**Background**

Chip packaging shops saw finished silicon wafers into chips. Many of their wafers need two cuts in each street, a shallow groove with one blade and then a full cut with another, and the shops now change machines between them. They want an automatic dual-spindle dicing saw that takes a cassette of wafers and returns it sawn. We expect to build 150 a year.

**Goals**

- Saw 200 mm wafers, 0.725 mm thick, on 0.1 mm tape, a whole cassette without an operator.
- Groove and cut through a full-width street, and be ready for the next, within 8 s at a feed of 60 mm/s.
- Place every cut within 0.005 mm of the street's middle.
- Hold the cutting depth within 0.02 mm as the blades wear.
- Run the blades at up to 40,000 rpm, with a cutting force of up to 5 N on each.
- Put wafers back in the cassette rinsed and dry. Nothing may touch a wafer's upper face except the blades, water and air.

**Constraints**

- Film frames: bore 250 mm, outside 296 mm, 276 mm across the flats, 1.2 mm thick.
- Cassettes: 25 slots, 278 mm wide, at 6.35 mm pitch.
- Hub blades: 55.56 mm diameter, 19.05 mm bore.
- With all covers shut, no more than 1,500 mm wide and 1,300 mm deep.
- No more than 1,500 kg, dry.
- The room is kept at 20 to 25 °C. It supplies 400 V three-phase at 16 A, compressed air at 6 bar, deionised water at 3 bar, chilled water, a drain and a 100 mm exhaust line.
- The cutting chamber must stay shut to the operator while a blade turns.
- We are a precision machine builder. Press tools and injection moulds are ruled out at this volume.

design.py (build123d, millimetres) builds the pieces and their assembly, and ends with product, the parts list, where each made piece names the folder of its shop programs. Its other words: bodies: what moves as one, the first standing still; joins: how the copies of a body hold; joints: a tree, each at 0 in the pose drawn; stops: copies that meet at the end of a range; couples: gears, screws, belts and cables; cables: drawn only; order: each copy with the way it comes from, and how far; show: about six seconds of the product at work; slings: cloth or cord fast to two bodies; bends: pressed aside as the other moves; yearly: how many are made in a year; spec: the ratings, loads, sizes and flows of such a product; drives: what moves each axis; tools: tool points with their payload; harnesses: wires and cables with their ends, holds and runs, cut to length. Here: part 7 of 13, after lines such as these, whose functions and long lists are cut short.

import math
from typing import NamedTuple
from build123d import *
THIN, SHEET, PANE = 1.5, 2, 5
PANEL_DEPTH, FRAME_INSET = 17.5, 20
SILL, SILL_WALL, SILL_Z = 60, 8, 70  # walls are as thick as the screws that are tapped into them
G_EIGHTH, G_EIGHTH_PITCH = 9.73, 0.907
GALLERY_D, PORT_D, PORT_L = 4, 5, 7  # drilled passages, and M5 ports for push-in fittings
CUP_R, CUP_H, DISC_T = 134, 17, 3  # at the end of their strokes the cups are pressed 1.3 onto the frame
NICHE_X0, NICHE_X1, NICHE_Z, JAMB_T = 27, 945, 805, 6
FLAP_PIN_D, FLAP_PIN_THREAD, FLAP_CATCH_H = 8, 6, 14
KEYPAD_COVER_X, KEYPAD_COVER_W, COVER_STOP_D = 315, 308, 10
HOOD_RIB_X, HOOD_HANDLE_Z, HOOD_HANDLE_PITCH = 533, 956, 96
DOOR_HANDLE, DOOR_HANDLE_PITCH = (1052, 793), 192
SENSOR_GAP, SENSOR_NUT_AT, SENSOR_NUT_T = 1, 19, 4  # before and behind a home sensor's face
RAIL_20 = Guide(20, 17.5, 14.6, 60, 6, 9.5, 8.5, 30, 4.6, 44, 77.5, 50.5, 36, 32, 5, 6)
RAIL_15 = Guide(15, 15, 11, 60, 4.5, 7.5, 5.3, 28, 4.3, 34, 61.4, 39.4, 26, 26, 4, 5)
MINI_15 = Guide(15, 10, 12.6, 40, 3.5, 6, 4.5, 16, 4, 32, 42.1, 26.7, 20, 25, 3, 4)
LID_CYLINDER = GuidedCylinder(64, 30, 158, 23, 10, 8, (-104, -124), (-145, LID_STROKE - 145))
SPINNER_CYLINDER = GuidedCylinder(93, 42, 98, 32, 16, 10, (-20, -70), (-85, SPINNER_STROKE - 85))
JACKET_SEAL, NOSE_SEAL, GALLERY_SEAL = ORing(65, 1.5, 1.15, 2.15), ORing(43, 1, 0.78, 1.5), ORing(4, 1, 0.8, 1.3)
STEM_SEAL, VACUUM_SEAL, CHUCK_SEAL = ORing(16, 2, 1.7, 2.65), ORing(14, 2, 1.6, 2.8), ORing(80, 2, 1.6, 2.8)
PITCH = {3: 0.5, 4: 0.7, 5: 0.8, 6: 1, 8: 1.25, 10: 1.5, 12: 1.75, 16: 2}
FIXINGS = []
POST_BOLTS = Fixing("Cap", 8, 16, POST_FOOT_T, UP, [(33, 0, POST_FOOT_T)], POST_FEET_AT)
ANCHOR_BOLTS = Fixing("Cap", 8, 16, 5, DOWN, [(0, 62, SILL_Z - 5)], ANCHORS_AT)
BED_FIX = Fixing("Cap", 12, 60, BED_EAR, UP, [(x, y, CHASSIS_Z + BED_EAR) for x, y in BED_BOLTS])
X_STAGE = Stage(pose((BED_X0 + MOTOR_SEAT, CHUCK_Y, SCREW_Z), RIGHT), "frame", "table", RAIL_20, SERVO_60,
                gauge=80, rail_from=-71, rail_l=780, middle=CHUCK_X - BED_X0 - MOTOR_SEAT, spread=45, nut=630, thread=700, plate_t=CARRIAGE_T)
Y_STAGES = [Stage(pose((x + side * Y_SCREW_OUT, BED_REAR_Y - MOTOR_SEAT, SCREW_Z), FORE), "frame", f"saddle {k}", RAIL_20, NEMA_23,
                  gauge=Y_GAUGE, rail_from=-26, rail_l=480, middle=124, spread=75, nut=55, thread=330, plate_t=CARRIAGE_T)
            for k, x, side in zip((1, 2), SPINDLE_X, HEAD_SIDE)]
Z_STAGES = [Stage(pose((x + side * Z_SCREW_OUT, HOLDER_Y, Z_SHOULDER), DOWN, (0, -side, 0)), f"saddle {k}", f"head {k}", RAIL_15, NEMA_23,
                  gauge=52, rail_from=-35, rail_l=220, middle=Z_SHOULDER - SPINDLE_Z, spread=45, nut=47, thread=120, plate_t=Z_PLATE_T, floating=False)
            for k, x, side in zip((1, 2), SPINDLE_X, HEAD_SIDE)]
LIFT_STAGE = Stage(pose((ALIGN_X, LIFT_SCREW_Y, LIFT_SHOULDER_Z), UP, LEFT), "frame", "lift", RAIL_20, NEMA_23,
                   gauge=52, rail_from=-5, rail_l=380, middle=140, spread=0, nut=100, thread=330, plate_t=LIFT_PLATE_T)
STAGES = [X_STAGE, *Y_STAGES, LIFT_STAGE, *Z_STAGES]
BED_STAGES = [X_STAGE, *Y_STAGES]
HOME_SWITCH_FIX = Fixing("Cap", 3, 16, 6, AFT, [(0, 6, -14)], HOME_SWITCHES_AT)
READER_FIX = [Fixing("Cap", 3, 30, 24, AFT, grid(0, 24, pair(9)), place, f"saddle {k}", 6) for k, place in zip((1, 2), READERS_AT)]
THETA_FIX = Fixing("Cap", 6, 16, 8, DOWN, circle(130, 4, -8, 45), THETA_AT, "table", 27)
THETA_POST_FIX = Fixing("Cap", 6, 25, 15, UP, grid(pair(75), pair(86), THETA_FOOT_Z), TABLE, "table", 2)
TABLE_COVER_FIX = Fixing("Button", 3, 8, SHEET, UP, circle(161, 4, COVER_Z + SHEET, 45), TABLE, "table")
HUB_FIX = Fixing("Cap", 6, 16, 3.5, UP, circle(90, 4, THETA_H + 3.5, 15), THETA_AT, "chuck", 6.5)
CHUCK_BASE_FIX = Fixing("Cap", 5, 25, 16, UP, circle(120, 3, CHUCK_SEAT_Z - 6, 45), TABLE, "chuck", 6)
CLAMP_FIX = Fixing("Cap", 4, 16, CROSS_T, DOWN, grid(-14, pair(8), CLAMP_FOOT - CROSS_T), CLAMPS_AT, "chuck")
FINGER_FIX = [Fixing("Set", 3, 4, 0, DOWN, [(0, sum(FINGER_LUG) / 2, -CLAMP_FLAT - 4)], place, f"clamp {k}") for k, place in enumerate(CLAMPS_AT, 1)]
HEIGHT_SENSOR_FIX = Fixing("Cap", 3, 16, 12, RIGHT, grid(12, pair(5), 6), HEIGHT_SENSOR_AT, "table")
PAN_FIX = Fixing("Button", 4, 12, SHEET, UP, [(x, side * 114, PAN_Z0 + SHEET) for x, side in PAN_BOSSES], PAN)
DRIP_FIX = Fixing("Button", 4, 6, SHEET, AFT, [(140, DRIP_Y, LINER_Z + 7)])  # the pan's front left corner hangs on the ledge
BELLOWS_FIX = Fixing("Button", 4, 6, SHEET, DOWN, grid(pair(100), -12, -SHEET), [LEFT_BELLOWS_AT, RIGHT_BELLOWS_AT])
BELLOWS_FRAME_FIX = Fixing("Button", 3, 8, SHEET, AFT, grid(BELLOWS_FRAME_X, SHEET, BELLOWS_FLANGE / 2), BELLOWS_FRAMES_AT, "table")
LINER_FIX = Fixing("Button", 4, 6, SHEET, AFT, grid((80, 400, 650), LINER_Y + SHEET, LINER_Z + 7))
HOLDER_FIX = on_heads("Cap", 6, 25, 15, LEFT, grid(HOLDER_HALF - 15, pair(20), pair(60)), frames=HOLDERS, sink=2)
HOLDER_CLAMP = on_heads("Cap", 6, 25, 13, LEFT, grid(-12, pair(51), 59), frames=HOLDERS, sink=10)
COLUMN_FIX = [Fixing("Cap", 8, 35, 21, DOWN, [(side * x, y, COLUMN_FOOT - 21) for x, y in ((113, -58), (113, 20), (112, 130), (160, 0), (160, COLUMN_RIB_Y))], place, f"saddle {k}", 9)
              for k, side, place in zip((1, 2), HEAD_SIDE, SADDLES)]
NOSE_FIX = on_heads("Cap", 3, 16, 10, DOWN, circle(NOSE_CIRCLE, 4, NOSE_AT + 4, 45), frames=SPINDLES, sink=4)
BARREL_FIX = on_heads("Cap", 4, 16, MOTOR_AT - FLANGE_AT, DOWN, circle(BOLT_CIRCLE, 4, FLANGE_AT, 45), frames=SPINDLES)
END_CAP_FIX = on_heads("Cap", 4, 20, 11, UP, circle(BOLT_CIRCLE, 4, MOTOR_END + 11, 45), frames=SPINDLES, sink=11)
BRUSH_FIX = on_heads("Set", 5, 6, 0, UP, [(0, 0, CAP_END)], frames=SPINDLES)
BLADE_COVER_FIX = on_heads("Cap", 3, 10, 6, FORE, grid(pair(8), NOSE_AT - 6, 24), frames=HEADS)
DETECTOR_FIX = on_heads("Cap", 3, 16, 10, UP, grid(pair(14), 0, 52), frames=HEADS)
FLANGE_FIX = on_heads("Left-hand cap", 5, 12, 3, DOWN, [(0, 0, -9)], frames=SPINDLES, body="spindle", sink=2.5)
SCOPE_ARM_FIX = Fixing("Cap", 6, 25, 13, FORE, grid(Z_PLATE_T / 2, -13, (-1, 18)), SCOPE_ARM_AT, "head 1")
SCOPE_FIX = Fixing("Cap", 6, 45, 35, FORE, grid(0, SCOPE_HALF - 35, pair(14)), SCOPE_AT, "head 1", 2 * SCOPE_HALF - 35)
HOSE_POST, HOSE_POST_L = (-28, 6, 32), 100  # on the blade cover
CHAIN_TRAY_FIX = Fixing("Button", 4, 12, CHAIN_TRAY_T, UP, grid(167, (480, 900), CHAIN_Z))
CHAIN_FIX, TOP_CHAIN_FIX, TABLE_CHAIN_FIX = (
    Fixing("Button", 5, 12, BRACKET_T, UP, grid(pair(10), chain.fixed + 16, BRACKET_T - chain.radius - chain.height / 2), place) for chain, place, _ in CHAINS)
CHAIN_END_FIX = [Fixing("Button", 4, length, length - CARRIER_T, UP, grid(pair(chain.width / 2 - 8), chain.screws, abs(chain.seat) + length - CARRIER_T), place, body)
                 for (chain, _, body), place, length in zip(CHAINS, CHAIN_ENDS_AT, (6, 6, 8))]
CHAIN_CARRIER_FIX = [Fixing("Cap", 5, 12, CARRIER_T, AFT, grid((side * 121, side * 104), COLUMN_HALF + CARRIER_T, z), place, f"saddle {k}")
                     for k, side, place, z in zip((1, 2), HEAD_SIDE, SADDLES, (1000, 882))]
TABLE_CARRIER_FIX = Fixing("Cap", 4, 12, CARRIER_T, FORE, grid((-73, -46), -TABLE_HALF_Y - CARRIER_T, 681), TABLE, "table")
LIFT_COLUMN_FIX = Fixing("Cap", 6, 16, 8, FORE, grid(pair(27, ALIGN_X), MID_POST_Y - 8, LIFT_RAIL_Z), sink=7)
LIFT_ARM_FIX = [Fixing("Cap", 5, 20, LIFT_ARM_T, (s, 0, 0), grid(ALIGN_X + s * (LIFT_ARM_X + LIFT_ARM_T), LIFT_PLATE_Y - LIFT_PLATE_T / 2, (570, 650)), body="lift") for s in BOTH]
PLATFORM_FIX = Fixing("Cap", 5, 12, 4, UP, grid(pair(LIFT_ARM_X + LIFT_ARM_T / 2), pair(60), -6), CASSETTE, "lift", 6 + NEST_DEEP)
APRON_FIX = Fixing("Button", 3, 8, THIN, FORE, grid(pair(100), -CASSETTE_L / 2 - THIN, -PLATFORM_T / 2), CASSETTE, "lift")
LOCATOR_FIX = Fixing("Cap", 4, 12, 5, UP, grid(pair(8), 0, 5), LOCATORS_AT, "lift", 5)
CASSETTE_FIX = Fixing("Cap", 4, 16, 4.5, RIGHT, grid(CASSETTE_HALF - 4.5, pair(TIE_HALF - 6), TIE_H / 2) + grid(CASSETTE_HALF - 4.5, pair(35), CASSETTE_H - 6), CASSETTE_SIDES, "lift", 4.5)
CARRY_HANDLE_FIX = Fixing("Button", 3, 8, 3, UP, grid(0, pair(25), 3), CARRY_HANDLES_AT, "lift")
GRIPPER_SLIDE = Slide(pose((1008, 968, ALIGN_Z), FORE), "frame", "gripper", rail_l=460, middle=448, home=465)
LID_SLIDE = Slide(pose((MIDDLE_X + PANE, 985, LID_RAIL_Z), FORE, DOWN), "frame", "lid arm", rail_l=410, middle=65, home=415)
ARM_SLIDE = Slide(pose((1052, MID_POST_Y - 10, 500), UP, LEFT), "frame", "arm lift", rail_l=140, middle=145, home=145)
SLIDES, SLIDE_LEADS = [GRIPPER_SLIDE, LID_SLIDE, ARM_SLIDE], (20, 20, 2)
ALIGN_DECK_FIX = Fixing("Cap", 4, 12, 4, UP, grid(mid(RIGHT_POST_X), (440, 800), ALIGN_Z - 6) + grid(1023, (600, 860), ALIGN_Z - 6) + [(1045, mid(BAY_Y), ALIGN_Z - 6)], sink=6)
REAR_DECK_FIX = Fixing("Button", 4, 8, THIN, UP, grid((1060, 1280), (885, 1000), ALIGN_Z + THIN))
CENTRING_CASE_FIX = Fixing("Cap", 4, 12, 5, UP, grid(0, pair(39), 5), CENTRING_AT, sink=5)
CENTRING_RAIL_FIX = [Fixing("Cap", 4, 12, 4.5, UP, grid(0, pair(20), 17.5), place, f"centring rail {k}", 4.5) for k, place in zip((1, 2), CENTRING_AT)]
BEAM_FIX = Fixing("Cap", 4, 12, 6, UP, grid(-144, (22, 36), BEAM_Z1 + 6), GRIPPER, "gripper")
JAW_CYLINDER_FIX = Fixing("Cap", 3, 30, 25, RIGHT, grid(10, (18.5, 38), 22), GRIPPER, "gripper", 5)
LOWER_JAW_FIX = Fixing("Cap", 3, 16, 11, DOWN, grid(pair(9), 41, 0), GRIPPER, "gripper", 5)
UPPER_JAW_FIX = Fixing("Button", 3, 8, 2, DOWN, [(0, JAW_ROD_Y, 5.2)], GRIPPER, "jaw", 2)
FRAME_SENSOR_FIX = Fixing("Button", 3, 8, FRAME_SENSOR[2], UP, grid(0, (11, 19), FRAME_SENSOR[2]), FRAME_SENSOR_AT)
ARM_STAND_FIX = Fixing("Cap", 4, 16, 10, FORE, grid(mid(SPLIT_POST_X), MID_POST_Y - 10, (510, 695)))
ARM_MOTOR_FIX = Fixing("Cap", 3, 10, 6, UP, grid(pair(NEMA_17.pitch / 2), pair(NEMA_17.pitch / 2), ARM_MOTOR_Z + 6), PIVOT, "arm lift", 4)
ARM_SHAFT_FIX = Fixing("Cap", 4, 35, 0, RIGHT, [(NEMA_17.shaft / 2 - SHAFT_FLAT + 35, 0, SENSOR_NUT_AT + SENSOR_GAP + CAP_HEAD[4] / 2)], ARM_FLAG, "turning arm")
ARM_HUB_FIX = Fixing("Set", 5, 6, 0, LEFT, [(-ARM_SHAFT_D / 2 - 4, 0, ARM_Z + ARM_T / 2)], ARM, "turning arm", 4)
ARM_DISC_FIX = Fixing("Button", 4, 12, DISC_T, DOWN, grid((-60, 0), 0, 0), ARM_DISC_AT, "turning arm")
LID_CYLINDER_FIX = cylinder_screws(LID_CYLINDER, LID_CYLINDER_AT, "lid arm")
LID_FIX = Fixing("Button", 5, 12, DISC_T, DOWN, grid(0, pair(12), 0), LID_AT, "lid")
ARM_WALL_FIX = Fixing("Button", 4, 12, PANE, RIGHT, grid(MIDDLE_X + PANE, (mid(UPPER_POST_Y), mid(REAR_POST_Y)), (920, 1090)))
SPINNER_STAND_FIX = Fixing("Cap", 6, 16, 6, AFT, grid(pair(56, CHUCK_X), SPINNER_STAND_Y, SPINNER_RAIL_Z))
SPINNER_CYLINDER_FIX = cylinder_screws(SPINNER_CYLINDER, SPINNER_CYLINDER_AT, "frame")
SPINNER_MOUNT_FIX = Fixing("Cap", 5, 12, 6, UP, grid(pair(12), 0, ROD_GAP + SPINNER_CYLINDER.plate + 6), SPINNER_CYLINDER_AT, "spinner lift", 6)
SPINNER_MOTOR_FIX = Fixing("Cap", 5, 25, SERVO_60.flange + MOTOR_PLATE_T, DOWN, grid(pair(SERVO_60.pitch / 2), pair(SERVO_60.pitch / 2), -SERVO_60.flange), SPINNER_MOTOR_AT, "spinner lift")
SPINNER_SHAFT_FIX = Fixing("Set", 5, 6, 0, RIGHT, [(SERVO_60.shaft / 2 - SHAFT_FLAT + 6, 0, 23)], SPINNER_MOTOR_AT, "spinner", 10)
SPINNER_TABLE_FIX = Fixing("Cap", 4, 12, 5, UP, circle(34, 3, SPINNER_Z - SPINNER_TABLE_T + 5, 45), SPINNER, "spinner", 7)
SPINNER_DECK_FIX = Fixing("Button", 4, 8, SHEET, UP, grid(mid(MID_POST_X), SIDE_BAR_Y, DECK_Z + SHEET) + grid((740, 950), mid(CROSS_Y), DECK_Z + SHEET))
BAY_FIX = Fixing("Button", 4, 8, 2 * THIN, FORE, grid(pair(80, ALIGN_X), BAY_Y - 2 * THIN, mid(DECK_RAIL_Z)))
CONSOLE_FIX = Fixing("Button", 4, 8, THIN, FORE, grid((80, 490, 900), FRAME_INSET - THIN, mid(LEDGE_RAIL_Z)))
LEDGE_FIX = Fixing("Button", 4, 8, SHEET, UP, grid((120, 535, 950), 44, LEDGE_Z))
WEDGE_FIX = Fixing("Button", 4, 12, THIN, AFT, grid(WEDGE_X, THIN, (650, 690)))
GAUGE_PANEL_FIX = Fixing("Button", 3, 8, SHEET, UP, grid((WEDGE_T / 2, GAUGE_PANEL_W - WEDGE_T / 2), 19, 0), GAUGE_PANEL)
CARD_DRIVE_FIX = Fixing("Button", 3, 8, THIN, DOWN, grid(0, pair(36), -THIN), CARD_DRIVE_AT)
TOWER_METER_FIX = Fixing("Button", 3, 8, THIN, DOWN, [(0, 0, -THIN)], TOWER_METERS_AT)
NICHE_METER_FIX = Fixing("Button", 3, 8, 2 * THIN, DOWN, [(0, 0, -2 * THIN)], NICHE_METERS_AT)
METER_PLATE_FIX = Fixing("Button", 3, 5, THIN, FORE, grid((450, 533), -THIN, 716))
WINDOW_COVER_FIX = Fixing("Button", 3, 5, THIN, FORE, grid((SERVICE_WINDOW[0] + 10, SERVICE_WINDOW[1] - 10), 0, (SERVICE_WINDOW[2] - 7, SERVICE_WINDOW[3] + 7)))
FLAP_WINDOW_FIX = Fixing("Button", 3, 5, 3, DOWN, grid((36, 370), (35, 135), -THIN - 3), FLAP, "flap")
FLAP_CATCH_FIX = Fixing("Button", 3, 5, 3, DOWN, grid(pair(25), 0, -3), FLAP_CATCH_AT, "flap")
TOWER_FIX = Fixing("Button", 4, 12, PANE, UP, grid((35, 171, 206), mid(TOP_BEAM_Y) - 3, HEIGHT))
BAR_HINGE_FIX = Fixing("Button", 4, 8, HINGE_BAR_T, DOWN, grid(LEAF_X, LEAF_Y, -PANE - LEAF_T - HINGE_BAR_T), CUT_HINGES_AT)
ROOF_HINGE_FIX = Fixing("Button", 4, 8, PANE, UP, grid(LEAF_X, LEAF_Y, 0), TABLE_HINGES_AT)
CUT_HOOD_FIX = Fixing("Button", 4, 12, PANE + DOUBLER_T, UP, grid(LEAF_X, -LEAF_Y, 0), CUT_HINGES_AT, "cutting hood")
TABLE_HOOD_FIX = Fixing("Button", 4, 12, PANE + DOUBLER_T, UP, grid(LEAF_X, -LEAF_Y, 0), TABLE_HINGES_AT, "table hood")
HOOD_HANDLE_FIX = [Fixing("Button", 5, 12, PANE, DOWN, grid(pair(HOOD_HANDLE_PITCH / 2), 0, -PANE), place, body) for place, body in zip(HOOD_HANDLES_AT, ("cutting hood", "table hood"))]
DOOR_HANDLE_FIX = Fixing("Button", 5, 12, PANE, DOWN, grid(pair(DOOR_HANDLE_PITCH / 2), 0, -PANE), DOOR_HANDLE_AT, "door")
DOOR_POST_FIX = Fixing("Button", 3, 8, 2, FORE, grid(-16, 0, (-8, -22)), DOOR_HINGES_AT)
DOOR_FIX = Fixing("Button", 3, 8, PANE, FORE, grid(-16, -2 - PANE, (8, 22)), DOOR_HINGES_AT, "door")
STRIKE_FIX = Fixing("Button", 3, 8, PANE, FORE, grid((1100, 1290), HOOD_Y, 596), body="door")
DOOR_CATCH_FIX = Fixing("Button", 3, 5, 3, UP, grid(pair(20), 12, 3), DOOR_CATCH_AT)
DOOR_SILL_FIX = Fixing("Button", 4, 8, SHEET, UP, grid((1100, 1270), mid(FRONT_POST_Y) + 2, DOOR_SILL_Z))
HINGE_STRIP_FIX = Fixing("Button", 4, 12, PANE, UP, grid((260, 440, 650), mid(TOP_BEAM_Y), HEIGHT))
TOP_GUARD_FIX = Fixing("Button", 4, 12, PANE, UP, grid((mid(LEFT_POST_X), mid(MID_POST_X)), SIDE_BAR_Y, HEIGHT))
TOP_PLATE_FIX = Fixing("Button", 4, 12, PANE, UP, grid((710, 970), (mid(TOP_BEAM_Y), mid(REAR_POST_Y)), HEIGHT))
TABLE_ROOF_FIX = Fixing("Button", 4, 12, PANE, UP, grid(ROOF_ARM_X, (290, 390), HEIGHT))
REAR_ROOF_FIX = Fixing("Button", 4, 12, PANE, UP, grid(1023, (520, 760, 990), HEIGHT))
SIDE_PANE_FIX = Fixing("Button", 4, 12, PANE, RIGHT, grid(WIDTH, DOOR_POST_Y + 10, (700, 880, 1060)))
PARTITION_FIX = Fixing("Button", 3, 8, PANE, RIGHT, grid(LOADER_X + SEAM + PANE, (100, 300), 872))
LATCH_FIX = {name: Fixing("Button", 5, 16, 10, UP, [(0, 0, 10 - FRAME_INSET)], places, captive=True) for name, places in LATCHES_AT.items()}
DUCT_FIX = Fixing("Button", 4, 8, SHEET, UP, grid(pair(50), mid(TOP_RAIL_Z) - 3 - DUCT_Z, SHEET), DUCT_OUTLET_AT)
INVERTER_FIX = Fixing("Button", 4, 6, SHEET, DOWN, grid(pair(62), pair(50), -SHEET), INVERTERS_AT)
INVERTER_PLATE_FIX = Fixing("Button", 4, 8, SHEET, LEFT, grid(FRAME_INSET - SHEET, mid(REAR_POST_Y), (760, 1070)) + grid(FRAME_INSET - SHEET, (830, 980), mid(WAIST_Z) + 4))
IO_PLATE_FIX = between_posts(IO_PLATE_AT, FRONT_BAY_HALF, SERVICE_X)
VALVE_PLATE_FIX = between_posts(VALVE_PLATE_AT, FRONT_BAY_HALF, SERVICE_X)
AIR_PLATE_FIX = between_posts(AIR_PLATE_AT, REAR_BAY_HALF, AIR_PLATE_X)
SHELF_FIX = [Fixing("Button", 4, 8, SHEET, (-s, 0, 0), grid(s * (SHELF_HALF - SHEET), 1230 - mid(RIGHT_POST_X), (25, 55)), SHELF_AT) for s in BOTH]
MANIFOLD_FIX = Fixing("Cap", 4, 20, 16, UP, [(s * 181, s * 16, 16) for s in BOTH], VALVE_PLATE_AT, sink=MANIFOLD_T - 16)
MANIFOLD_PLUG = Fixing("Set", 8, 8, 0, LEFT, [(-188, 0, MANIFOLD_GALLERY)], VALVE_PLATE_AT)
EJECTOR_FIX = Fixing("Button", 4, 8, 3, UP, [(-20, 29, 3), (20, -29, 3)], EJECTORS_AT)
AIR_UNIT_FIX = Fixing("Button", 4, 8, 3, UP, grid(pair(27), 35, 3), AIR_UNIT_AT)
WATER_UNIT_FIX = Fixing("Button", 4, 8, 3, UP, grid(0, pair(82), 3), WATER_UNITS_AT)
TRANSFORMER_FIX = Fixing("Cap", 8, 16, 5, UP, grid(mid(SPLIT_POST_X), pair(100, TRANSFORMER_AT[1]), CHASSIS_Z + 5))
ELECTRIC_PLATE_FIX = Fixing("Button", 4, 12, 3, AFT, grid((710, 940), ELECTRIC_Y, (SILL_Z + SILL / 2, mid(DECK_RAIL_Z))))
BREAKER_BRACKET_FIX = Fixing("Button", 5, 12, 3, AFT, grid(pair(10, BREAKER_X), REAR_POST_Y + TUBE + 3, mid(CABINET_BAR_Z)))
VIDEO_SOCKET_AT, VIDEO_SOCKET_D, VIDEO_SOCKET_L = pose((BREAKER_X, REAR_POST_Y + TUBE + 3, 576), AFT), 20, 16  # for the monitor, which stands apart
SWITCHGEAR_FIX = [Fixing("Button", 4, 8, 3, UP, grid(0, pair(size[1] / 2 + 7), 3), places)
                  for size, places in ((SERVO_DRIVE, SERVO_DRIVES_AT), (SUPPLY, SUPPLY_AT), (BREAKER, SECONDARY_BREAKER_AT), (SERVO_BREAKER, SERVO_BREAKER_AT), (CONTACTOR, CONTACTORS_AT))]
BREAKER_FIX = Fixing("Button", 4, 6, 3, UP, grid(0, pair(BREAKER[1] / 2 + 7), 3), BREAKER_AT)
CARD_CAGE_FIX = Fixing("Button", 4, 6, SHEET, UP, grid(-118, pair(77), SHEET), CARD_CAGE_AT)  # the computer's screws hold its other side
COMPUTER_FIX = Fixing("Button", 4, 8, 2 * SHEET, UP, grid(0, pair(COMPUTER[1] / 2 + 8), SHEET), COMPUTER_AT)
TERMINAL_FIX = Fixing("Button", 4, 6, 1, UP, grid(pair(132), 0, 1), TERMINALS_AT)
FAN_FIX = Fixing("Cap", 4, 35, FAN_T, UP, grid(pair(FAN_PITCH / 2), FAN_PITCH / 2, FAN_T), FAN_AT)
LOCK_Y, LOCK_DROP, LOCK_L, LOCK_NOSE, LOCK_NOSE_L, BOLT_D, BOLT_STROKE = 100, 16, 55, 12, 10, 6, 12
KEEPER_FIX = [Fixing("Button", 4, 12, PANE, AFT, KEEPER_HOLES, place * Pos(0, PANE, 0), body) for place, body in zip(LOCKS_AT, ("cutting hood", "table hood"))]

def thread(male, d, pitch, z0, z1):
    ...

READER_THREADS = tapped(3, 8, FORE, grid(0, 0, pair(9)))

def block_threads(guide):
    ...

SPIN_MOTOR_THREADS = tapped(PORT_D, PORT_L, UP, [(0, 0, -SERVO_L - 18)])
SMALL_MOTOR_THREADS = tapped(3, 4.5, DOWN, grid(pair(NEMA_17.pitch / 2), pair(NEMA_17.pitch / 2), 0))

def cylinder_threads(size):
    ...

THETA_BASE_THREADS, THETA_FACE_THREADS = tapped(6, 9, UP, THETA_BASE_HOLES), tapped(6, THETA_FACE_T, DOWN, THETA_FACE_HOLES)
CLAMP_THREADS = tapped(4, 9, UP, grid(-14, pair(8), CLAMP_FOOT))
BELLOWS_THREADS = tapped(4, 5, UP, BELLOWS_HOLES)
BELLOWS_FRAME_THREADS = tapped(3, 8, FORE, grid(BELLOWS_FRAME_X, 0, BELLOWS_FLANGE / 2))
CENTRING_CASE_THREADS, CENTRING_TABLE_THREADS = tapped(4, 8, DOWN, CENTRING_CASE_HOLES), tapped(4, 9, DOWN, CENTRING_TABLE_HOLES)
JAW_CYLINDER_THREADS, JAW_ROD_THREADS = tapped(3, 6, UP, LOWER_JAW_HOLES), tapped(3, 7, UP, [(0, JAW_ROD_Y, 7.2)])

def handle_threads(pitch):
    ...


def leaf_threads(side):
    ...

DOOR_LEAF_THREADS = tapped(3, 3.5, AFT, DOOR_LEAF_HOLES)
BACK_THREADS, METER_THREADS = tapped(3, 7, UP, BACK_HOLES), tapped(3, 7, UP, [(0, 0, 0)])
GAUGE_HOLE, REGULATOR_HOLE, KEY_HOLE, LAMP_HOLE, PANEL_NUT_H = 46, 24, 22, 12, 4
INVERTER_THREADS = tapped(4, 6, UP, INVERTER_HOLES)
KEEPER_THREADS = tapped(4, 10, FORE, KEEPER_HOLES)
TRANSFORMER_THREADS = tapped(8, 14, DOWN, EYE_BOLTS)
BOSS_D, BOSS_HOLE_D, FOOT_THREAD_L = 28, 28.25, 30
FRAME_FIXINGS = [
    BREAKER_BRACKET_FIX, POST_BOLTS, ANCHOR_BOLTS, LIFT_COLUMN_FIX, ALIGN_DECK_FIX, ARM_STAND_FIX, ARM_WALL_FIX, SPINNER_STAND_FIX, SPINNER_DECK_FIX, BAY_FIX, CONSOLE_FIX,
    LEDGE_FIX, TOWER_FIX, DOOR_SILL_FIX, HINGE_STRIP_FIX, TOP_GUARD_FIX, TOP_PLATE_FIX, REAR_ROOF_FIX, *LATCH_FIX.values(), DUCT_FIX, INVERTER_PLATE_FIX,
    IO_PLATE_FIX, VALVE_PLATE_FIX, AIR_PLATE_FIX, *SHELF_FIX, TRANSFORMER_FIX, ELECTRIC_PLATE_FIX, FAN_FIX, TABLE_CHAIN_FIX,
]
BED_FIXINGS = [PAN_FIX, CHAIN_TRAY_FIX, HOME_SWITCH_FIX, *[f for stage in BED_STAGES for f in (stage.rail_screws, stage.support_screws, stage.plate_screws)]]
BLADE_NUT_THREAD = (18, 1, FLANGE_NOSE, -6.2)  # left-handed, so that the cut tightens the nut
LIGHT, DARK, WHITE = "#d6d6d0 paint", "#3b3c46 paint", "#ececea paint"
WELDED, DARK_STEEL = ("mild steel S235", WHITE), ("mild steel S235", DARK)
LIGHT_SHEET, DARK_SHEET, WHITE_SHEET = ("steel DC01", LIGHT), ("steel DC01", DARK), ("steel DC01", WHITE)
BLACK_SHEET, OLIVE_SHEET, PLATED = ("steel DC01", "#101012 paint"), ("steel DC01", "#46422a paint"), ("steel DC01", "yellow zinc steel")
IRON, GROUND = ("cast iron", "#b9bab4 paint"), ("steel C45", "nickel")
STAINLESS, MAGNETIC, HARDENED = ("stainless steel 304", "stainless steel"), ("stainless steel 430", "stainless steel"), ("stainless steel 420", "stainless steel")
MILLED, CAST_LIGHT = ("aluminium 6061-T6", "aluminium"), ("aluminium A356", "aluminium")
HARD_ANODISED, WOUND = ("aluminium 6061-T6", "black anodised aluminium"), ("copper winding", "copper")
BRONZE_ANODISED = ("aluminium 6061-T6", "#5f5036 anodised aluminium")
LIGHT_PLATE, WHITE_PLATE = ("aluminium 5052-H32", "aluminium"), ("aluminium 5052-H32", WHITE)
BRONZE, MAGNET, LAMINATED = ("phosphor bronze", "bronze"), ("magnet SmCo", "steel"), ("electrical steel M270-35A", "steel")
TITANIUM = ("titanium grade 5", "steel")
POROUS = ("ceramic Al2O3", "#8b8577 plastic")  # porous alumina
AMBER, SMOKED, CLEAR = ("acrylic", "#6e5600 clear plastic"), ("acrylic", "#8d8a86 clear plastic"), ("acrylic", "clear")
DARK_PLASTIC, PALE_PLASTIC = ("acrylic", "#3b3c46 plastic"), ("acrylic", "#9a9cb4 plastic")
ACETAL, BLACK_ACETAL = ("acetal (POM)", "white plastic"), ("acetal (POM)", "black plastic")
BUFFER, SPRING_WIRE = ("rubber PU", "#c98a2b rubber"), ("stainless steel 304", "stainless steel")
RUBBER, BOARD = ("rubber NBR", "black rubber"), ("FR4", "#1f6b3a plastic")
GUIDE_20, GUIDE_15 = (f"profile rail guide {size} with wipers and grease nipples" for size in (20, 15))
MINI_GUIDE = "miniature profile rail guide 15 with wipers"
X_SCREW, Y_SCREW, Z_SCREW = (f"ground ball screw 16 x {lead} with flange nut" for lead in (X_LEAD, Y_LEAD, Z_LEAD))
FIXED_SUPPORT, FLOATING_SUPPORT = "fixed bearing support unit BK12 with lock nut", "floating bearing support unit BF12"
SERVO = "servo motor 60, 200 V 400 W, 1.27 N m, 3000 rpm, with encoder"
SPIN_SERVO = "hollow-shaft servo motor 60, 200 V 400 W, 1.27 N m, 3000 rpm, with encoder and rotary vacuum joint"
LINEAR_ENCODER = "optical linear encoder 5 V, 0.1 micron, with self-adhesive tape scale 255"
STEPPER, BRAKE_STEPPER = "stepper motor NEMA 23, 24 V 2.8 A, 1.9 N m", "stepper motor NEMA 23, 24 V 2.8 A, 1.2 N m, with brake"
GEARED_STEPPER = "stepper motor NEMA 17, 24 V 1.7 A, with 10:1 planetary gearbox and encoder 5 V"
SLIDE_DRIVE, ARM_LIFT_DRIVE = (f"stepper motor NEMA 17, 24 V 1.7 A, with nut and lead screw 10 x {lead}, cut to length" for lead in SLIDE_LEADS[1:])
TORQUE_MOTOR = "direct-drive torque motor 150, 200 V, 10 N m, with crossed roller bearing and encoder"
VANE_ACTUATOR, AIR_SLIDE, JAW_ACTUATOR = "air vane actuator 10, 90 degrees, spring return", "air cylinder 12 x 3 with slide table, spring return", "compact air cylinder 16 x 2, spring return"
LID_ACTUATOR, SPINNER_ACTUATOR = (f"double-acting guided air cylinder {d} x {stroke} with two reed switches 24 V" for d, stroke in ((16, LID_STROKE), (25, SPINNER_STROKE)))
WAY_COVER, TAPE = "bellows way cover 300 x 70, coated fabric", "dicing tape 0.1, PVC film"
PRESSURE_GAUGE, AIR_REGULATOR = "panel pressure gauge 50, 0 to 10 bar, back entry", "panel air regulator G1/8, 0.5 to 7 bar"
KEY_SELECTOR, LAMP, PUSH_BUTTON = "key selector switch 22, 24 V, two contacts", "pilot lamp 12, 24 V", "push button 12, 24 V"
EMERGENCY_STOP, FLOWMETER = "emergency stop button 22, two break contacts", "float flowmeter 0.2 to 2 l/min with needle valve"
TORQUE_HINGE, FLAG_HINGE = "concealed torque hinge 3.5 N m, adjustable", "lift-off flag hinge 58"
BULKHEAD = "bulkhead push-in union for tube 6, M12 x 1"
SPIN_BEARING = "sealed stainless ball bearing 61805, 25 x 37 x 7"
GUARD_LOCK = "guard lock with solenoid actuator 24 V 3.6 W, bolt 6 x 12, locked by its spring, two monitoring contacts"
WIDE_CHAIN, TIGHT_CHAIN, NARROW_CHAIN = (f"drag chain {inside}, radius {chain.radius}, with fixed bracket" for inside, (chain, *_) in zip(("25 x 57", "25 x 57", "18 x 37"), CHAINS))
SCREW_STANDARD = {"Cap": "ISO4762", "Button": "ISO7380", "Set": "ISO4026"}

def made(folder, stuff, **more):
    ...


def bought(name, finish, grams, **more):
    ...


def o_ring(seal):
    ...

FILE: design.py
def screw_places(piece):
    return [place for f in FIXINGS if f.piece == piece for place in f.places]


PIECES = {
    # Chassis, cage and bed
    "Front sill": made("front_sill", WELDED),
    "Left sill": made("left_sill", WELDED),
    "Left bearer": made("left_bearer", WELDED),
    "Middle bearer": made("middle_bearer", WELDED),
    "Right bearer": made("right_bearer", WELDED),
    "Rear sill": made("rear_sill", WELDED),
    "Loader sill": made("loader_sill", WELDED),
    "Corner sill": made("corner_sill", WELDED),
    "Loader cross sill": made("loader_cross_sill", WELDED),
    "Middle cross sill": made("middle_cross_sill", WELDED),
    "Front post": made("front_post", WELDED),
    "Front right post": made("front_right_post", WELDED),
    "Left post": made("left_post", WELDED),
    "Middle post": made("middle_post", WELDED),
    "Deck post": made("deck_post", WELDED),
    "Rear left post": made("rear_left_post", WELDED),
    "Rear post": made("rear_post", WELDED),
    "Latch bar": made("latch_bar", WELDED),
    "Loader latch bar": made("loader_latch_bar", WELDED),
    "Bay side bar": made("bay_side_bar", WELDED),
    "Door bar": made("door_bar", WELDED),
    "Ledge bar": made("ledge_bar", WELDED),
    "Waist bar": made("waist_bar", WELDED),
    "Spinner bar": made("spinner_bar", WELDED),
    "Lift bar": made("lift_bar", WELDED),
    "Side bar": made("side_bar", WELDED),
    "Split deck bar": made("split_deck_bar", WELDED),
    "Right deck bar": made("right_deck_bar", WELDED),
    "Bay deck bar": made("bay_deck_bar", WELDED),
    "Cross bar": made("cross_bar", WELDED),
    "Loader rear bar": made("loader_rear_bar", WELDED),
    "Top beam": made("top_beam", WELDED),
    "Upper middle post": made("upper_middle_post", WELDED),
    "Split top bar": made("split_top_bar", WELDED),
    "Rear bar": made("rear_bar", WELDED),
    "Short rear bar": made("short_rear_bar", WELDED),
    "Rafter": made("rafter", WELDED),
    "Foot boss": made("foot_boss", WELDED, threads=thread(False, 16, 2, SILL_Z, SILL_Z + FOOT_THREAD_L)),
    "Bed boss": made("bed_boss", WELDED),
    "Post foot": made("post_foot", WELDED),
    "Panel hook": made("panel_hook", WELDED),
    "Roof arm": made("roof_arm", WELDED),
    "Tower pad": made("tower_pad", WELDED),
    "Door post": made("door_post", DARK_STEEL),
    "Loader side": made("loader_side", DARK_STEEL),
    "Anchor": made("anchor", DARK_STEEL),
    "Levelling foot": bought("levelling foot 60, M16 x 100", "zinc steel", 380, threads=thread(True, 16, 2, 115, 30)),
    "Bed": made("bed", IRON),
    # Ball screw axes
    "X rail": bought(GUIDE_20, "steel", 1720),
    "Y rail": bought(GUIDE_20, "steel", 1060),
    "Lift rail": bought(GUIDE_20, "steel", 840),
    "Rail block": bought(GUIDE_20, "steel", 300, threads=block_threads(RAIL_20)),
    "Z rail": bought(GUIDE_15, "steel", 320),
    "Z rail block": bought(GUIDE_15, "steel", 180, threads=block_threads(RAIL_15)),
    "X ball screw": bought(X_SCREW, "steel", 1100),
    "X ball nut": bought(X_SCREW, "steel", 220),
    "Ball screw": bought(Y_SCREW, "steel", 590),
    "Ball nut": bought(Y_SCREW, "steel", 220),
    "Z ball screw": bought(Z_SCREW, "steel", 230),
    "Z ball nut": bought(Z_SCREW, "steel", 220),
    "Fixed support": bought(FIXED_SUPPORT, "blackened steel", 361),
    "Fixed support ring": bought(FIXED_SUPPORT, "steel", 39),
    "Floating support": bought(FLOATING_SUPPORT, "blackened steel", 258),
    "Floating bearing": bought(FLOATING_SUPPORT, "steel", 20),
    "Servo coupling": bought("bellows coupling 32 with clamp hubs, bores 14 and 10", "aluminium", 70),
    "Stepper coupling": bought("bellows coupling 32 with clamp hubs, bores 8 and 10", "aluminium", 70),
    "Nut block": made("nut_block", MILLED),
    "Servo plate": made("servo_plate", MILLED),
    "Stepper plate": made("stepper_plate", MILLED),
    "Servo motor": bought(SERVO, "black paint", 1215),
    "Servo shaft": bought(SERVO, "steel", 84),
    "Y motor": bought(STEPPER, "black paint", 1030),
    "Y motor shaft": bought(STEPPER, "steel", 24),
    "Brake motor": bought(BRAKE_STEPPER, "black paint", 1080),
    "Brake motor shaft": bought(BRAKE_STEPPER, "steel", 24),
    "Screw bumper": made("screw_bumper", BUFFER),
    "Z stop pin": bought("hardened dowel pin 6 x 20, ISO 8734", "steel", 4.4),
    "Home switch": bought("inductive sensor 12 x 12 x 28, side sensing, 4 mm, PNP 24 V", "black plastic", 20),
    "Home sensor": bought("inductive sensor M8 x 45, flush, 2 mm, PNP 24 V, with lock nut and lead", "nickel", 16, threads=thread(True, 8, 1, 0, -SENSOR_NUT_AT)),
    "Scale tape": bought(LINEAR_ENCODER, "brass", 4),
    "Scale reader": bought(LINEAR_ENCODER, "black paint", 15, threads=READER_THREADS),
    # Table, chuck and chamber
    "X table": made("x_table", GROUND),
    "Theta post": made("theta_post", CAST_LIGHT),
    "Theta motor": bought(TORQUE_MOTOR, "black paint", 5900, threads=THETA_BASE_THREADS),
    "Theta rotor": bought(TORQUE_MOTOR, "steel", 1100, threads=THETA_FACE_THREADS),
    "Table cover": made("table_cover", STAINLESS),
    "Cover upstand": made("cover_upstand", STAINLESS),
    "Theta hub": made("theta_hub", STAINLESS),
    "Rotary stem": made("rotary_stem", BRONZE),
    "Stem seal": o_ring(STEM_SEAL),
    "Vacuum seal": o_ring(VACUUM_SEAL),
    "Chuck seal": o_ring(CHUCK_SEAL),
    "Sensor bracket": made("sensor_bracket", STAINLESS),
    "Height sensor": bought("fibre-optic fork sensor 24 V, gap 3, sealed", "black plastic", 15),
    "Clamp cross": made("clamp_cross", STAINLESS),
    "Chuck base": made("chuck_base", STAINLESS),
    "Chuck body": made("chuck_body", STAINLESS),
    "Porous plate": made("porous_plate", POROUS),
    "Clamp actuator": bought(VANE_ACTUATOR, "aluminium", 70, threads=CLAMP_THREADS),
    "Clamp shaft": bought(VANE_ACTUATOR, "steel", 5),
    "Clamp finger": made("clamp_finger", STAINLESS),
    "Water pan": made("water_pan", STAINLESS),
    "Coaming": made("coaming", STAINLESS),
    "Pan end": made("pan_end", STAINLESS),
    "Left pan wall": made("left_pan_wall", STAINLESS),
    "Right pan wall": made("right_pan_wall", STAINLESS),
    "Drain spigot": made("drain_spigot", STAINLESS),
    "Left bellows": bought(WAY_COVER, "black rubber", 405, material="rubber coated fabric", flexible=True, threads=BELLOWS_THREADS),
    "Right bellows": bought(WAY_COVER, "black rubber", 405, material="rubber coated fabric", flexible=True, threads=BELLOWS_THREADS),
    "Bellows frame": bought(WAY_COVER, "black anodised aluminium", 158, threads=BELLOWS_FRAME_THREADS),
    "Chamber liner": made("chamber_liner", STAINLESS),
    "Barrel wiper": made("barrel_wiper", RUBBER),
    "Shutter": made("shutter", ("PET", "black plastic")),
    "Shutter pin": bought("stainless shoulder screw 5 x 3.2, M4", "stainless steel", 2, threads=thread(True, 4, 0.7, 0, -3)),
    "Duct spigot": made("duct_spigot", STAINLESS),
    "Duct hose": bought("spiral PVC exhaust hose 100 with cuffs", "grey plastic", 450, material="PVC"),
    "Hose clip": bought("worm-drive hose clip 90 to 110", "stainless steel", 25),
    "Duct plate": made("duct_plate", STAINLESS),
    # Cutting heads
    "Right saddle": made("right_saddle", GROUND),
    "Left saddle": made("left_saddle", GROUND),
    "Right column": made("right_column", IRON),
    "Left column": made("left_column", IRON),
    "Right Z plate": made("right_z_plate", GROUND),
    "Left Z plate": made("left_z_plate", GROUND),
    "Spindle holder": made("spindle_holder", IRON),
    "Spindle barrel": made("spindle_barrel", STAINLESS),
    "Front air bush": made("front_air_bush", BRONZE),
    "Rear air bush": made("rear_air_bush", BRONZE),
    "Thrust cap": made("thrust_cap", BRONZE),
    "Spindle shaft": made("spindle_shaft", HARDENED),
    "Spindle rotor": made("spindle_rotor", MAGNET),
    "Rotor sleeve": made("rotor_sleeve", TITANIUM),
    "Spindle stator": made("spindle_stator", LAMINATED),
    "Stator winding": made("stator_winding", WOUND),
    "Motor housing": made("motor_housing", STAINLESS),
    "Spindle end cap": made("spindle_end_cap", MILLED),
    "Cooling jacket": made("cooling_jacket", STAINLESS),
    "Jacket seal": o_ring(JACKET_SEAL),
    "Nose seal": o_ring(NOSE_SEAL),
    "Gallery seal": o_ring(GALLERY_SEAL),
    "Spindle fitting": bought("push-in pneumatic fitting G1/8, 6 mm tube, straight, 10 bar", "nickel", 14, threads=thread(True, G_EIGHTH, G_EIGHTH_PITCH, 0, -6)),
    "Spindle gland": bought("brass cable gland M16 x 1.5, cable 5 to 10 mm, IP68", "nickel", 22, threads=thread(True, 16, 1.5, 0, -7)),
    "Earthing brush": bought("silver graphite brush 4 x 70", "black plastic", 3, material="graphite"),
    "Brush spring": made("brush_spring", SPRING_WIRE),
    "Blade flange": made("blade_flange", HARDENED, threads=thread(True, *BLADE_NUT_THREAD)),
    "Blade nut": made("blade_nut", STAINLESS, threads=thread(False, *BLADE_NUT_THREAD)),
    "Blade": bought("diamond hub blade 55.56 x 19.05", "aluminium", 12),
    "Blade cover": made("blade_cover", STAINLESS),
    "Nozzle arm": made("nozzle_arm", STAINLESS),
    "Rear nozzle": made("rear_nozzle", STAINLESS),
    "Front nozzle": made("front_nozzle", STAINLESS),
    "Nozzle handle": made("nozzle_handle", STAINLESS),
    "Tube elbow": bought("push-in elbow M5, 4 mm tube, swivelling, 10 bar", "stainless steel", 5, threads=thread(True, PORT_D, PITCH[PORT_D], 0, -4)),
    "Nozzle pivot screw": bought("stainless shoulder screw 5 x 8, M4", "stainless steel", 3, threads=thread(True, 4, 0.7, 0, -7)),
    "Wave washer": {"bought": "DIN137 M5"},
    "Dowel pin": {"bought": "ISO2338 3x12", "finish": "stainless steel"},
    "Breakage detector": bought("fibre-optic fork sensor 24 V", "black plastic", 25),
    "Microscope arm": made("microscope_arm", MILLED),
    "Microscope": bought("video microscope, 0.75x and 7.5x, with two cameras and LED lights 24 V", "black paint", 1100),
    "Chain tray": made("chain_tray", (WELDED[0], PLATED[1])),
    "Chain carrier": made("chain_carrier", PLATED),
    "Drag chain": bought(WIDE_CHAIN, "black plastic", 800, material="PA6"),
    "Top chain": bought(TIGHT_CHAIN, "black plastic", 450, material="PA6"),
    "Table chain": bought(NARROW_CHAIN, "black plastic", 380, material="PA6"),
    "Chain bracket": bought("moving end bracket for drag chain 25 x 57", "black plastic", 30, material="PA6"),
    "Table chain bracket": bought("moving end bracket for drag chain 18 x 37", "black plastic", 10, material="PA6"),
    "Hose post": bought(f"dowel pin 6 x {HOSE_POST_L}, stainless", "stainless steel", 22),
    # Cassette lift and cassette
    "Lift column": made("lift_column", MILLED),
    "Lift plate": made("lift_plate", MILLED),
    "Lift arm": made("lift_arm", MILLED),
    "Platform": made("platform", MILLED),
    "Apron": made("apron", STAINLESS),
    "Locator": made("locator", ACETAL),
    "Cassette side": made("cassette_side", BRONZE_ANODISED),
    "Cassette tie": made("cassette_tie", HARD_ANODISED),
    "Cassette bridge": made("cassette_bridge", BRONZE_ANODISED),
    "Frame stop": made("frame_stop", BRONZE_ANODISED),
    "Carry handle": bought("folding handle 76", "stainless steel", 55),
    "Bay wall": made("bay_wall", LIGHT_SHEET),
    "Bay fascia": made("bay_fascia", STAINLESS),
    "Film frame": bought("film frame 200", "stainless steel", 160, prop=True),
    "Stretched tape": bought(TAPE, "#7f9fd0 plastic", 7, prop=True, flexible=True),
    "Wafer": bought("silicon wafer 200", "chrome", 53, prop=True),
    # Handling and spinner
    "Centring deck": made("centring_deck", MILLED),
    "Rear deck": made("rear_deck", STAINLESS),
    "Centring slide": bought(AIR_SLIDE, "aluminium", 190, threads=CENTRING_CASE_THREADS),
    "Centring table": bought(AIR_SLIDE, "steel", 90, threads=CENTRING_TABLE_THREADS),
    "Frame sensor": bought("flat diffuse photoelectric sensor 12 x 24 x 4, 25 mm, PNP 24 V, with lead", "black plastic", 3),
    "Centring rail": made("centring_rail", HARD_ANODISED),
    "Gripper rail": bought(MINI_GUIDE, "stainless steel", 490),
    "Slide motor": bought(SLIDE_DRIVE, "black paint", 330, threads=SMALL_MOTOR_THREADS),
    "Gripper lead screw": bought(SLIDE_DRIVE, "stainless steel", 330),
    "Slide nut": bought(SLIDE_DRIVE, "black plastic", 10),
    "Lid arm rail": bought(MINI_GUIDE, "stainless steel", 445),
    "Lid arm lead screw": bought(SLIDE_DRIVE, "stainless steel", 305),
    "Arm lift rail": bought(MINI_GUIDE, "stainless steel", 150),
    "Arm lift motor": bought(ARM_LIFT_DRIVE, "black paint", 330, threads=SMALL_MOTOR_THREADS),
    "Arm lift lead screw": bought(ARM_LIFT_DRIVE, "stainless steel", 130),
    "Arm lift nut": bought(ARM_LIFT_DRIVE, "black plastic", 10),
    "Slide block": bought(MINI_GUIDE, "stainless steel", 59, threads=block_threads(MINI_15)),
    "Slide motor bracket": made("slide_motor_bracket", MILLED),
    "Slide end bracket": made("slide_end_bracket", MILLED),
    "Slide carriage": made("slide_carriage", MILLED),
    "Slide bush": bought("sintered bronze bush 6 x 10 x 10", "bronze", 3),
    "Gripper link": made("gripper_link", MILLED),
    "Gripper beam": made("gripper_beam", MILLED),
    "Lower jaw": made("lower_jaw", STAINLESS),
    "Upper jaw": made("upper_jaw", STAINLESS),
    "Jaw cylinder": bought(JAW_ACTUATOR, "aluminium", 80, threads=JAW_CYLINDER_THREADS),
    "Jaw rod": bought(JAW_ACTUATOR, "steel", 6, threads=JAW_ROD_THREADS),
    "Arm stand": made("arm_stand", MILLED),
    "Arm motor bracket": made("arm_motor_bracket", MILLED),
    "Arm motor": bought(GEARED_STEPPER, "black paint", 560, threads=SMALL_MOTOR_THREADS),
    "Arm motor shaft": bought(GEARED_STEPPER, "steel", 26),
    "Arm shaft": made("arm_shaft", STAINLESS),
    "Arm bush": bought("sintered bronze bush 20 x 26 x 25", "bronze", 36),
    "Turning arm": made("turning_arm", MILLED),
    "Arm disc": made("arm_disc", LIGHT_PLATE),
    "Suction cup": bought("vacuum cup 11, NBR, on an M5 stem with barb", "black rubber", 4, threads=thread(True, 5, 0.8, 0, DISC_T)),
    "Arm wall": made("arm_wall", MILLED),
    "Lid arm": made("lid_arm", MILLED),
    "Lid cylinder": bought(LID_ACTUATOR, "aluminium", 720),
    "Lid cylinder rod": bought(LID_ACTUATOR, "steel", 330, threads=cylinder_threads(LID_CYLINDER)),
    "Spinner lid": made("spinner_lid", LIGHT_PLATE),
    "Spinner deck": made("spinner_deck", STAINLESS),
    "Bowl wall": made("bowl_wall", STAINLESS),
    "Bowl floor": made("bowl_floor", STAINLESS),
    "Standpipe": made("standpipe", STAINLESS),
    "Spinner shaft": made("spinner_shaft", STAINLESS),
    "Spinner table": made("spinner_table", MILLED),
    "Spinner quill": made("spinner_quill", STAINLESS),
    "Spinner bearing": bought(SPIN_BEARING, "stainless steel", 13),
    "Spinner bearing ring": bought(SPIN_BEARING, "stainless steel", 9),
    "Pendulum": made("pendulum", STAINLESS),
    "Bowl collar": made("bowl_collar", STAINLESS),
    "Lid gasket": made("lid_gasket", ("foam", "black rubber")),
    "Deck weir": made("deck_weir", STAINLESS),
    "Exhaust spigot": made("exhaust_spigot", STAINLESS),
    "Spinner stand": made("spinner_stand", MILLED),

    "Spinner mount": made("spinner_mount", GROUND),
    "Spin motor": bought(SPIN_SERVO, "black paint", 1290, threads=SPIN_MOTOR_THREADS),
    "Spin motor shaft": bought(SPIN_SERVO, "steel", 70),
    "Spinner cylinder": bought(SPINNER_ACTUATOR, "aluminium", 900),
    "Spinner cylinder rod": bought(SPINNER_ACTUATOR, "steel", 650, threads=cylinder_threads(SPINNER_CYLINDER)),
    # Console
    "Console back": made("console_back", LIGHT_SHEET),
    "Console shell": made("console_shell", LIGHT_SHEET),
    "Niche floor": made("niche_floor", LIGHT_SHEET),
    "Niche roof": made("niche_roof", LIGHT_SHEET),
    "Drive cover": made("drive_cover", LIGHT_SHEET),
    "Meter plate": made("meter_plate", LIGHT_SHEET),
    "Jamb": made("jamb", (WELDED[0], LIGHT)),
    "Window cover": made("window_cover", BLACK_SHEET),
    "Gauge wedge": made("gauge_wedge", MILLED),
    "Gauge panel": made("gauge_panel", WHITE_SHEET),
    "Readout": bought("digital pressure switch 24 V, snap-in", "black plastic", 45),
    "Coolant meter": bought("flow indicator 0.5 to 5 l/min, snap-in", "light grey plastic", 40),
    "Gauge": bought(PRESSURE_GAUGE, "chrome", 80, threads=thread(True, GAUGE_HOLE, 1, 0, -22)),
    "Gauge dial": bought(PRESSURE_GAUGE, "white paint", 4),
    "Gauge pointer": bought(PRESSURE_GAUGE, "black paint", 0.1),
    "Gauge ring": bought(PRESSURE_GAUGE, "zinc steel", 12, threads=thread(False, GAUGE_HOLE, 1, -SHEET, -6)),
    "Regulator": bought(AIR_REGULATOR, "#4a1c1c plastic", 90, threads=thread(True, REGULATOR_HOLE, 1.5, 0, -30)),
    "Regulator ring": bought(AIR_REGULATOR, "black plastic", 3, threads=thread(False, REGULATOR_HOLE, 1.5, -SHEET, -6)),
    "Key switch": bought(KEY_SELECTOR, "black plastic", 45, threads=thread(True, KEY_HOLE, 1, 0, -12)),
    "Large panel nut": bought("ring nut M22 x 1", "black plastic", 3, threads=thread(False, KEY_HOLE, 1, 0, -PANEL_NUT_H)),
    "Pilot lamp": bought(LAMP, "#35b44a plastic", 8, threads=thread(True, LAMP_HOLE, 1, 0, -12)),
    "Start button": bought(PUSH_BUTTON, "light grey plastic", 8, threads=thread(True, LAMP_HOLE, 1, 0, -12)),
    "Card drive": bought("disk drive 5 V, 101.6 x 25.4 front", "#d8d4c0 plastic", 150, threads=BACK_THREADS),
    "Flowmeter": bought(FLOWMETER, "stainless steel", 120, threads=METER_THREADS),
    "Flowmeter tube": bought(FLOWMETER, "#c8323c plastic", 20),
    "Flowmeter knob": bought(FLOWMETER, "#6f8fc8 plastic", 3),
    "Ledge": made("ledge", STAINLESS),
    "Ledge cap": made("ledge_cap", STAINLESS),
    "Keypad": bought("self-adhesive membrane keypad, 36 keys, 5 V", "#77787a plastic", 220),
    "Keypad cover": made("keypad_cover", SMOKED),
    "Cover runner": made("cover_runner", SMOKED),
    "Cover stop": {"bought": f"FOOT {COVER_STOP_D}x3"},
    "Stop guard": made("stop_guard", BLACK_ACETAL),
    "Stop button": bought(EMERGENCY_STOP, "black plastic", 50, threads=thread(True, KEY_HOLE, 1, 0, -12)),
    "Stop mushroom": bought(EMERGENCY_STOP, "#e02a1e plastic", 10),
    "Flap": made("flap", LIGHT_SHEET),
    "Flap cheek": made("flap_cheek", LIGHT_SHEET),
    "Flap window": made("flap_window", SMOKED),
    "Flap mat": made("flap_mat", RUBBER),
    "Flap pin": bought("stainless low-head shoulder screw 8 x 6, M6", "stainless steel", 7, threads=thread(True, FLAP_PIN_THREAD, 1, 0, -JAMB_T)),
    "Flap catch": bought("push-to-open magnetic touch latch 62 x 14, 15 N", "white plastic", 18),
    "Air gun": bought("blow gun, pen type, 6 bar", "black plastic", 70),
    "Air outlet": bought(BULKHEAD, "nickel", 14, threads=thread(True, 12, 1, 0, -14)),
    "Small panel nut": bought("ring nut M12 x 1", "nickel", 3, threads=thread(False, LAMP_HOLE, 1, 0, -PANEL_NUT_H)),
    # Tower, hoods, door and panels
    "Tower": made("tower", DARK_SHEET),
    "Tower side": made("tower_side", DARK_SHEET),
    "Tower cheek": made("tower_cheek", DARK_SHEET),
    "Meter recess": made("meter_recess", DARK_SHEET),
    "Card pocket": made("card_pocket", DARK_PLASTIC),
    "Card window": made("card_window", PALE_PLASTIC),
    "Cutting hood": made("cutting_hood", AMBER),
    "Hood rib": made("hood_rib", AMBER),
    "Hood tab": made("hood_tab", AMBER),
    "Table hood": made("table_hood", AMBER),
    "Hinge strip": made("hinge_strip", AMBER),
    "Rear roof": made("rear_roof", AMBER),
    "Rear side pane": made("rear_side_pane", AMBER),
    "Rear pane": made("rear_pane", AMBER),
    "Side pane": made("side_pane", AMBER),
    "Partition": made("partition", AMBER),
    "Door": made("door", AMBER),
    "Top guard": made("top_guard", CLEAR),
    "Table roof": made("table_roof", WHITE_PLATE),
    "Top plate": made("top_plate", WHITE_PLATE),
    "Loader roof": made("loader_roof", DARK_PLASTIC),
    "Hood hinge": bought(TORQUE_HINGE, "stainless steel", 30, threads=leaf_threads(1)),
    "Hood hinge leaf": bought(TORQUE_HINGE, "stainless steel", 30, threads=leaf_threads(-1)),
    "Hood doubler": made("hood_doubler", AMBER),
    "Hinge bar": made("hinge_bar", WELDED),
    "Hood handle": bought("bow handle 96, M5", "black plastic", 40, threads=handle_threads(HOOD_HANDLE_PITCH)),
    "Door handle": bought("bow handle 192, M5", "black plastic", 120, threads=handle_threads(DOOR_HANDLE_PITCH)),
    "Door hinge": bought(FLAG_HINGE, "black paint", 22),
    "Door hinge flag": bought(FLAG_HINGE, "black paint", 22, threads=DOOR_LEAF_THREADS),
    "Door strike": made("door_strike", MAGNETIC),
    "Door catch": bought("magnetic catch 52 x 17 with two interlock reed contacts 24 V", "black plastic", 20),
    "Door sill": made("door_sill", STAINLESS),
    "Sill cap": made("sill_cap", STAINLESS),
    "Front panel": made("front_panel", LIGHT_SHEET),
    "Loader front panel": made("loader_front_panel", DARK_SHEET),
    "Left panel": made("left_panel", LIGHT_SHEET),
    "Upper left panel": made("upper_left_panel", LIGHT_SHEET),
    "Bay side panel": made("bay_side_panel", DARK_SHEET),
    "Right panel": made("right_panel", DARK_SHEET),
    "Rear panel": made("rear_panel", LIGHT_SHEET),
    "Loader rear panel": made("loader_rear_panel", DARK_SHEET),
    "Panel latch": bought("snap-in flush panel fastener 21 x 31 with captive M5 screw", "#b4b4b4 plastic", 12, threads=thread(True, 5, 0.8, -FRAME_INSET, -FRAME_INSET - 6)),
    # Services
    "Inverter plate": made("inverter_plate", OLIVE_SHEET),
    "Inverter": bought("high-frequency spindle inverter 200 V 1.5 kW 1000 Hz, with 24 V control supply and standstill relay", "#e6e6e4 paint", 1400, threads=INVERTER_THREADS),
    "IO plate": made("io_plate", PLATED),
    "Valve plate": made("valve_plate", PLATED),
    "Air plate": made("air_plate", PLATED),
    "Driver shelf": made("driver_shelf", PLATED),
    "IO board": made("io_board", BOARD),
    "Driver board": made("driver_board", BOARD),
    "Board support": bought("snap-in circuit board support 6", "white plastic", 0.3, material="PA6 V0"),
    "Manifold": made("manifold", MILLED),
    "Solenoid valve": bought("3/2 solenoid valve 24 V 2 W, cartridge M10 x 1", "black plastic", 90, threads=thread(True, 10, 1, 0, -7)),
    "Earth stud": bought("weld-on earthing stud M5 x 12 with collar and serrated nut", "zinc steel", 4),
    "Air unit": bought("air filter, mist separator and regulator G1/4 with gauge and six-way outlet block", "light grey paint", 950),
    "Water unit": bought("water regulator with solenoid valve 24 V 5 W, G1/4", "light grey plastic", 480),
    "Transformer": bought("three-phase transformer 400 V to 200 V, 7.5 kVA, cased, on castors", "#c9c9c2 paint", 80000, threads=TRANSFORMER_THREADS),
    "Eye bolt": bought("eye bolt DIN 580 M8", "#c0281e paint", 60, threads=thread(True, 8, 1.25, 0, -13)),
    "Electric plate": made("electric_plate", PLATED),
    "Card cage": made("card_cage", PLATED),
    "Control board": made("control_board", BOARD),
    "Computer": bought("fanless industrial computer 24 V 30 W, six USB ports and HDMI", "#2c2c30 paint", 900),
    "Terminal strip": bought("47 screw terminal blocks 4 mm2, 500 V 32 A, on a 35 mm rail, with bridges, earth terminals and fuse terminals: 10 A in each inverter phase, 6 A for the power supply and each 24 V branch", "grey plastic", 520),
    "Fan": bought("axial fan 120 x 25 with finger guard, 24 V 5 W, 150 m3/h", "black plastic", 180),
    "Hood lock": bought(GUARD_LOCK, "black paint", 120, threads=thread(True, LOCK_NOSE, 1, 0, -LOCK_NOSE_L)),
    "Lock bolt": bought(GUARD_LOCK, "stainless steel", 8),
    "Lock keeper": bought("coded keeper 30 x 25 x 12 for a guard lock, M4", "black plastic", 18, threads=KEEPER_THREADS),
    "Servo drive": bought("servo drive 200 V 400 W", "#2c2c30 plastic", 1000),
    "Power supply": bought("power supply 200 V to 24 V 20 A", "aluminium", 1300),
    "Main breaker": bought("earth-leakage breaker, 3 poles, 400 V 16 A, lockable", "light grey plastic", 700),
    "Breaker bracket": made("breaker_bracket", PLATED),
    "Secondary breaker": bought("earth-leakage breaker, 3 poles, 200 V 20 A, 30 mA", "light grey plastic", 700),
    "Servo breaker": bought("circuit breaker, 3 poles, 200 V 10 A", "light grey plastic", 350),
    "Video socket": bought("HDMI panel coupler M20 x 1", "black plastic", 20, threads=thread(True, VIDEO_SOCKET_D, 1, 0, -VIDEO_SOCKET_L)),
    "Contactor": bought("contactor, 4 poles, 25 A, with mirror contact, coil 24 V", "light grey plastic", 400),
    # Ways for cables and hoses
    "Chain bridge": made("chain_bridge", WELDED),
    "Inlet plate": made("inlet_plate", WELDED),
    "Top carrier": made("top_carrier", PLATED),
    "Table carrier": made("table_carrier", PLATED),
    "Drain pipe": made("drain_pipe", STAINLESS),
    "Spinner nozzle": made("spinner_nozzle", STAINLESS),
    "Inlet union": bought("bulkhead push-in union for tube 10, M16 x 1, 10 bar", "stainless steel", 25, threads=thread(True, 16, 1, 0, -8)),
    "Ejector block": bought("block of four vacuum ejectors, nozzle 1.0, -85 kPa, 24 l/min, with silencers", "light grey plastic", 190),
    "Mains gland": bought("brass cable gland M16 x 1.5, cable 5 to 10 mm, IP68", "nickel", 22, threads=thread(True, 16, 1.5, 0, -7)),
    "Grommet": bought("rubber grommet for a 14 mm hole, 14 x 10, 2 mm panel", "black rubber", 1, material="rubber EPDM"),
    "Liner grommet": bought("EPDM lead-through bush for a 25 mm hole in 2 mm sheet, bore 19", "black rubber", 2, material="rubber EPDM"),
    **{f.piece: {"bought": f"{SCREW_STANDARD[f.kind]} M{f.d}x{f.length}" + " left-hand" * f.piece.startswith("Left"), "finish": "stainless steel"} for f in FIXINGS},
}
